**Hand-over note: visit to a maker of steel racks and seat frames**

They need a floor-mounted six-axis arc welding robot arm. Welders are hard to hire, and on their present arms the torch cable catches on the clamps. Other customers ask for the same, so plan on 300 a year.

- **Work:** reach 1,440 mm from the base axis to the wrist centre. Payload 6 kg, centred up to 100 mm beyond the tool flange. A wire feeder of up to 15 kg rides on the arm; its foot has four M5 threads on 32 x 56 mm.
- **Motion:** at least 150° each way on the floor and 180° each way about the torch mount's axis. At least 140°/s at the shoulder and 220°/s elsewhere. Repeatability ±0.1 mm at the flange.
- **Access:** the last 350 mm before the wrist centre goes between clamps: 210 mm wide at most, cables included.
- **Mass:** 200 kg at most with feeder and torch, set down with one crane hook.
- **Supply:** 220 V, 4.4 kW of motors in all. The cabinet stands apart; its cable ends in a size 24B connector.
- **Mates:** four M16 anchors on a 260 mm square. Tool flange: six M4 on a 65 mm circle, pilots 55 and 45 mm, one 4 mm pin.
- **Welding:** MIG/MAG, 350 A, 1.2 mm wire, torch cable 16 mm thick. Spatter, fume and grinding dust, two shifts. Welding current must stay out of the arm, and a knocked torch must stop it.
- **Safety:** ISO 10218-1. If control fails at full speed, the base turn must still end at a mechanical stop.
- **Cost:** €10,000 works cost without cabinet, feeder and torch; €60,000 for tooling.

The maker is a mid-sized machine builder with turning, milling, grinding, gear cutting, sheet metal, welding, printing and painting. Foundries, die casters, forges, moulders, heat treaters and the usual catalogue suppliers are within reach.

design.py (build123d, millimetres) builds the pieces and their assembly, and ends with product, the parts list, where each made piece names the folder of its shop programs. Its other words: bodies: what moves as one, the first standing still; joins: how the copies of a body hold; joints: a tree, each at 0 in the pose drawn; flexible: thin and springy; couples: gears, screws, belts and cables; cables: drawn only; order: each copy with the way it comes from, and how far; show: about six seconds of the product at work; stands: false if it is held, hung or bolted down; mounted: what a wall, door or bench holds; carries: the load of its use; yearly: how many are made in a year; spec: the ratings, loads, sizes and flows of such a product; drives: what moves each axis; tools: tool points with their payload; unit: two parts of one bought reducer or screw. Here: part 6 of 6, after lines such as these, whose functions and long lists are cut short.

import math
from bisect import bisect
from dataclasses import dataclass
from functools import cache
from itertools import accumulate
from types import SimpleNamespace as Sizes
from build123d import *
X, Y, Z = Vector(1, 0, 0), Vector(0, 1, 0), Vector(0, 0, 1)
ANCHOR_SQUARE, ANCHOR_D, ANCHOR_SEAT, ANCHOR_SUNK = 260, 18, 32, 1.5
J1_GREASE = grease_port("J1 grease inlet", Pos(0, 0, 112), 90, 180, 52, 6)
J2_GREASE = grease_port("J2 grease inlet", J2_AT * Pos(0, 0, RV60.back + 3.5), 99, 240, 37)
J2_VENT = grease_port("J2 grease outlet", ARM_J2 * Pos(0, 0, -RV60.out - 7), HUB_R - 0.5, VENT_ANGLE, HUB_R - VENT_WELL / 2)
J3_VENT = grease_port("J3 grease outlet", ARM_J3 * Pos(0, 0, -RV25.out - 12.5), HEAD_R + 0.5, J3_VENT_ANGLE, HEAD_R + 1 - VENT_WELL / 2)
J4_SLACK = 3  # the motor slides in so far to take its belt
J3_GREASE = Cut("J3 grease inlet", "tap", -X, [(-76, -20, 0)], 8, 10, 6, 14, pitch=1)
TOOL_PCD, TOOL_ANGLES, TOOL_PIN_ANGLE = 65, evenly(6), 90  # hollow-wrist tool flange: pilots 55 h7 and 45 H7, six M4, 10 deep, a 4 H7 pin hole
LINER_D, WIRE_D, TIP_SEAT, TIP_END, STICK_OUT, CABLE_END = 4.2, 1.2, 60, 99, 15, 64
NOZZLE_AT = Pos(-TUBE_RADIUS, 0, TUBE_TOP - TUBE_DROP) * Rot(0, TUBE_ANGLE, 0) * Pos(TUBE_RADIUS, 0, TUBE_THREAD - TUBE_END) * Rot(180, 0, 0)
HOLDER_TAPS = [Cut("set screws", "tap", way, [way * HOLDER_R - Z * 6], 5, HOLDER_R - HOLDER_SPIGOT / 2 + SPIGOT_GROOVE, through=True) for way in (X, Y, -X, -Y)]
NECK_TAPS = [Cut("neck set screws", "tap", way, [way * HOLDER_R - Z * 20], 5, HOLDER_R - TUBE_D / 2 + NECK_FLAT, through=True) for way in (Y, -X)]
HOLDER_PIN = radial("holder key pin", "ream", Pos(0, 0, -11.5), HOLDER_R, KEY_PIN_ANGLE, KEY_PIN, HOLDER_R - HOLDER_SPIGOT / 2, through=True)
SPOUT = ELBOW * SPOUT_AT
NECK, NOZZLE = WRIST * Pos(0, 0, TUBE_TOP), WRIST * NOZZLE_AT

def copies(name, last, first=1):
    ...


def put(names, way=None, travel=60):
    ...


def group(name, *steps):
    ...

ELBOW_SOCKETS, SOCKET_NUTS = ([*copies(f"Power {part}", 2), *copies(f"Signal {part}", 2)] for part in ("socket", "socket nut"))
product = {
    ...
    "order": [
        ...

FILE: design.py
        {"put": ["@J4 motor"], "path": [[0, J4_SLACK, 0], [-10.5, 0, 0], [0, -180, 0]]}, put(copies("J4 plate screw", 4), -X, 160),
        {"put": ["Power plug-1", "Small plug-4"], "path": [[0, 0, 5.5], [5, 0, 0], [0, -100, 0]]},
        put("Guide tube-1", -X, 280), {"put": ["Coil clamp-1"], "path": [[0, -20, 0], [-170, 0, 0]]}, put(copies("Coil clamp screw", 2), Y),
        group("socket plate", put("Socket plate-1"), put(ELBOW_SOCKETS, Y, 20), put(SOCKET_NUTS, -Y, 20)),
        {"put": ["@socket plate"], "path": [[0, 0, 5], [0, -80, 0]]}, put(copies("Socket plate screw", 2), -Y),
        put([*copies("Straight plug", 2), *copies("Signal plug", 2)], -Y),
        group("rear cover", put("Elbow rear cover-1"), put(["Tube wiper-1", "Lead grommet-1"], -X)),
        put("Rear cover gasket-1", -X), put("@rear cover", -X), put(copies("Rear cover screw", 6), -X),
        # For service the divisible fitting comes off first, and the cover slides back over the conduit
        group("elbow cover", put("Elbow cover-1"), {"put": ["Gland nut-1"], "path": [[22, 10, 38], [9, 5, 16], [0, 80, 0]]}, put("Arm conduit gland-2", -Plane(SPOUT).z_dir, 40)),
        put("Elbow cover gasket-1", -Y), put("@elbow cover", -Y), put(copies("Elbow cover screw", 7), -Y, 80),
        put("Feeder bracket-1", Z), put(copies("Feeder bracket screw", 4), Z),
        group("feeder", put("Wire feeder-1"), put("Feeder insulator-1", -Z), put(copies("Feeder screw", 4), -Z)),
        put("@feeder", Z, 200), put(copies("Insulator screw", 4), -Z, 120), {"put": ["Feeder plug-1"], "path": [[10, 0, 0], [0, 120, 0]]},
        # The torch cable goes in from the open fork: its power pin back through the guide tube, its coupling down through J6
        put("Torch power pin-1", X, 480), put("Torch cable set screw-1", Y), {"put": ["Signal plug-3"], "path": [[8, 0, 0], [0, 120, 0]]},
        group("adapter", put("Torch adapter-1"), put("Adapter dowel-1", Z, 20), put("Adapter dowel-2", -Z, 20)), put("@adapter", -Z), put(copies("Adapter screw", 6), -Z),
        group("sensor", put("Collision sensor-1"), {"put": ["Small plug-7"], "path": [[0, -9, 0], [0, 0, 60]]}, put("Insulating disc-1", Z, 30)),
        put("@sensor", -Z), put(copies("Sensor screw", 8), -Z, 140), put(["Sensor collar-1", "Sensor lamp-1"], -Z, 100),
        put(["Swivel sleeve-1", "Swivel socket-1", "Torch cable end-1"], Z, 300), put("Torch cable set screw-2", Y), put("Sensor boot-1", -Z, 80),
        group("holder", put("Neck holder-1"), put(["Holder key pin-1", "Neck key pin-1"], HOLDER_PIN.way, 30)),
        put("@holder", -Z), put(["Torch neck-1", "Neck sleeve-1", "Neck core-1"], -Z, 90),
        *[put(f"Holder set screw-{k + 1}", cut.way, 40) for k, cut in enumerate(HOLDER_TAPS + NECK_TAPS)],
        *[put(name, Plane(NOZZLE_AT).z_dir, 100) for name in ("Nozzle seat-1", "Gas diffuser-1", "Contact tip-1", "Gas nozzle-1")],
        group("connector plate", put("Connector plate-1"), put(copies("Standoff", 4), -X, 20), put("Battery board-1", X, 20), put(copies("Board screw", 4), X, 20),
              put("Base connector-1", -X), put(copies("Connector screw", 4), -X), *[put(name, X, 20) for name in ("Earth washer-2", "Earth lug-2", "Plate earth screw-1")]),
        *[put(name, -X, 80) for name in ("Earth washer-1", "Earth lug-1", "Earth screw-1")],
        put("Connector gasket-1", -X), put("@connector plate", -X), put(copies("Connector plate screw", 6), -X),
        group("battery panel", put("Battery panel-1"), put(copies("Encoder cell", 2), -Y, 20),
              group("battery clamp", put("Battery clamp-1"), put(copies("Cell pad", 2), Y, 30)), put("@battery clamp", -Y, 20), put(copies("Battery clamp screw", 2), -Y, 30)),
        put("Battery gasket-1", Y), put("@battery panel", Y), put(copies("Battery panel screw", 4), Y),
        # The main reducers are filled on the finished robot
        *[put(f"Grease plug-{k + 1}", port.way) for k, port in enumerate((J1_GREASE[0], J2_GREASE[0], J2_VENT[0], J3_VENT[0], J3_GREASE))],
    ],
    "show": [
        {"move": {"J1": -40, "J2": 10, "J3": -5, "J4": 60, "J5": 40, "J6": -120}, "seconds": 1.2},
        {"move": {"J1": -25, "J2": 35, "J3": -5, "J4": 15, "J5": 55, "J6": -40}, "seconds": 1},
        {"move": {"J1": 0, "J2": 27, "J3": -17, "J4": 0, "J5": 60, "J6": 0}, "seconds": 1.2, "steady": True},
        {"move": {"J1": 25, "J2": 35, "J3": -5, "J4": -15, "J5": 55, "J6": 40}, "seconds": 1.2, "steady": True},
        {"move": {"J1": 40, "J2": -15, "J3": 10, "J4": -80, "J5": 125, "J6": 120}, "seconds": 1.2},
        {"move": {"J1": 0, "J2": 0, "J3": 0, "J4": 0, "J5": 0, "J6": 0}, "seconds": 1},
    ],
    "carries": [{"on": ["Tool flange-1"], "newtons": 60}, {"on": ["Feeder bracket-1"], "newtons": 150}],
    "stands": False,
    "mounted": ["Base-1"],
    "spec": {"grams": 180000, "volts": 220, "watts": 4400, "mates": [["Base-1", f"holes {ANCHOR_SQUARE}"], ["Tool flange-1", f"PCD {TOOL_PCD}"]],
             "flows": [{"of": "argon", "bar": 0.2, "in": list((NECK * Pos(0, 0, CABLE_END - 2)).position), "out": list((NOZZLE * Pos(0, 6, 94)).position), "bore": 2}]},
}
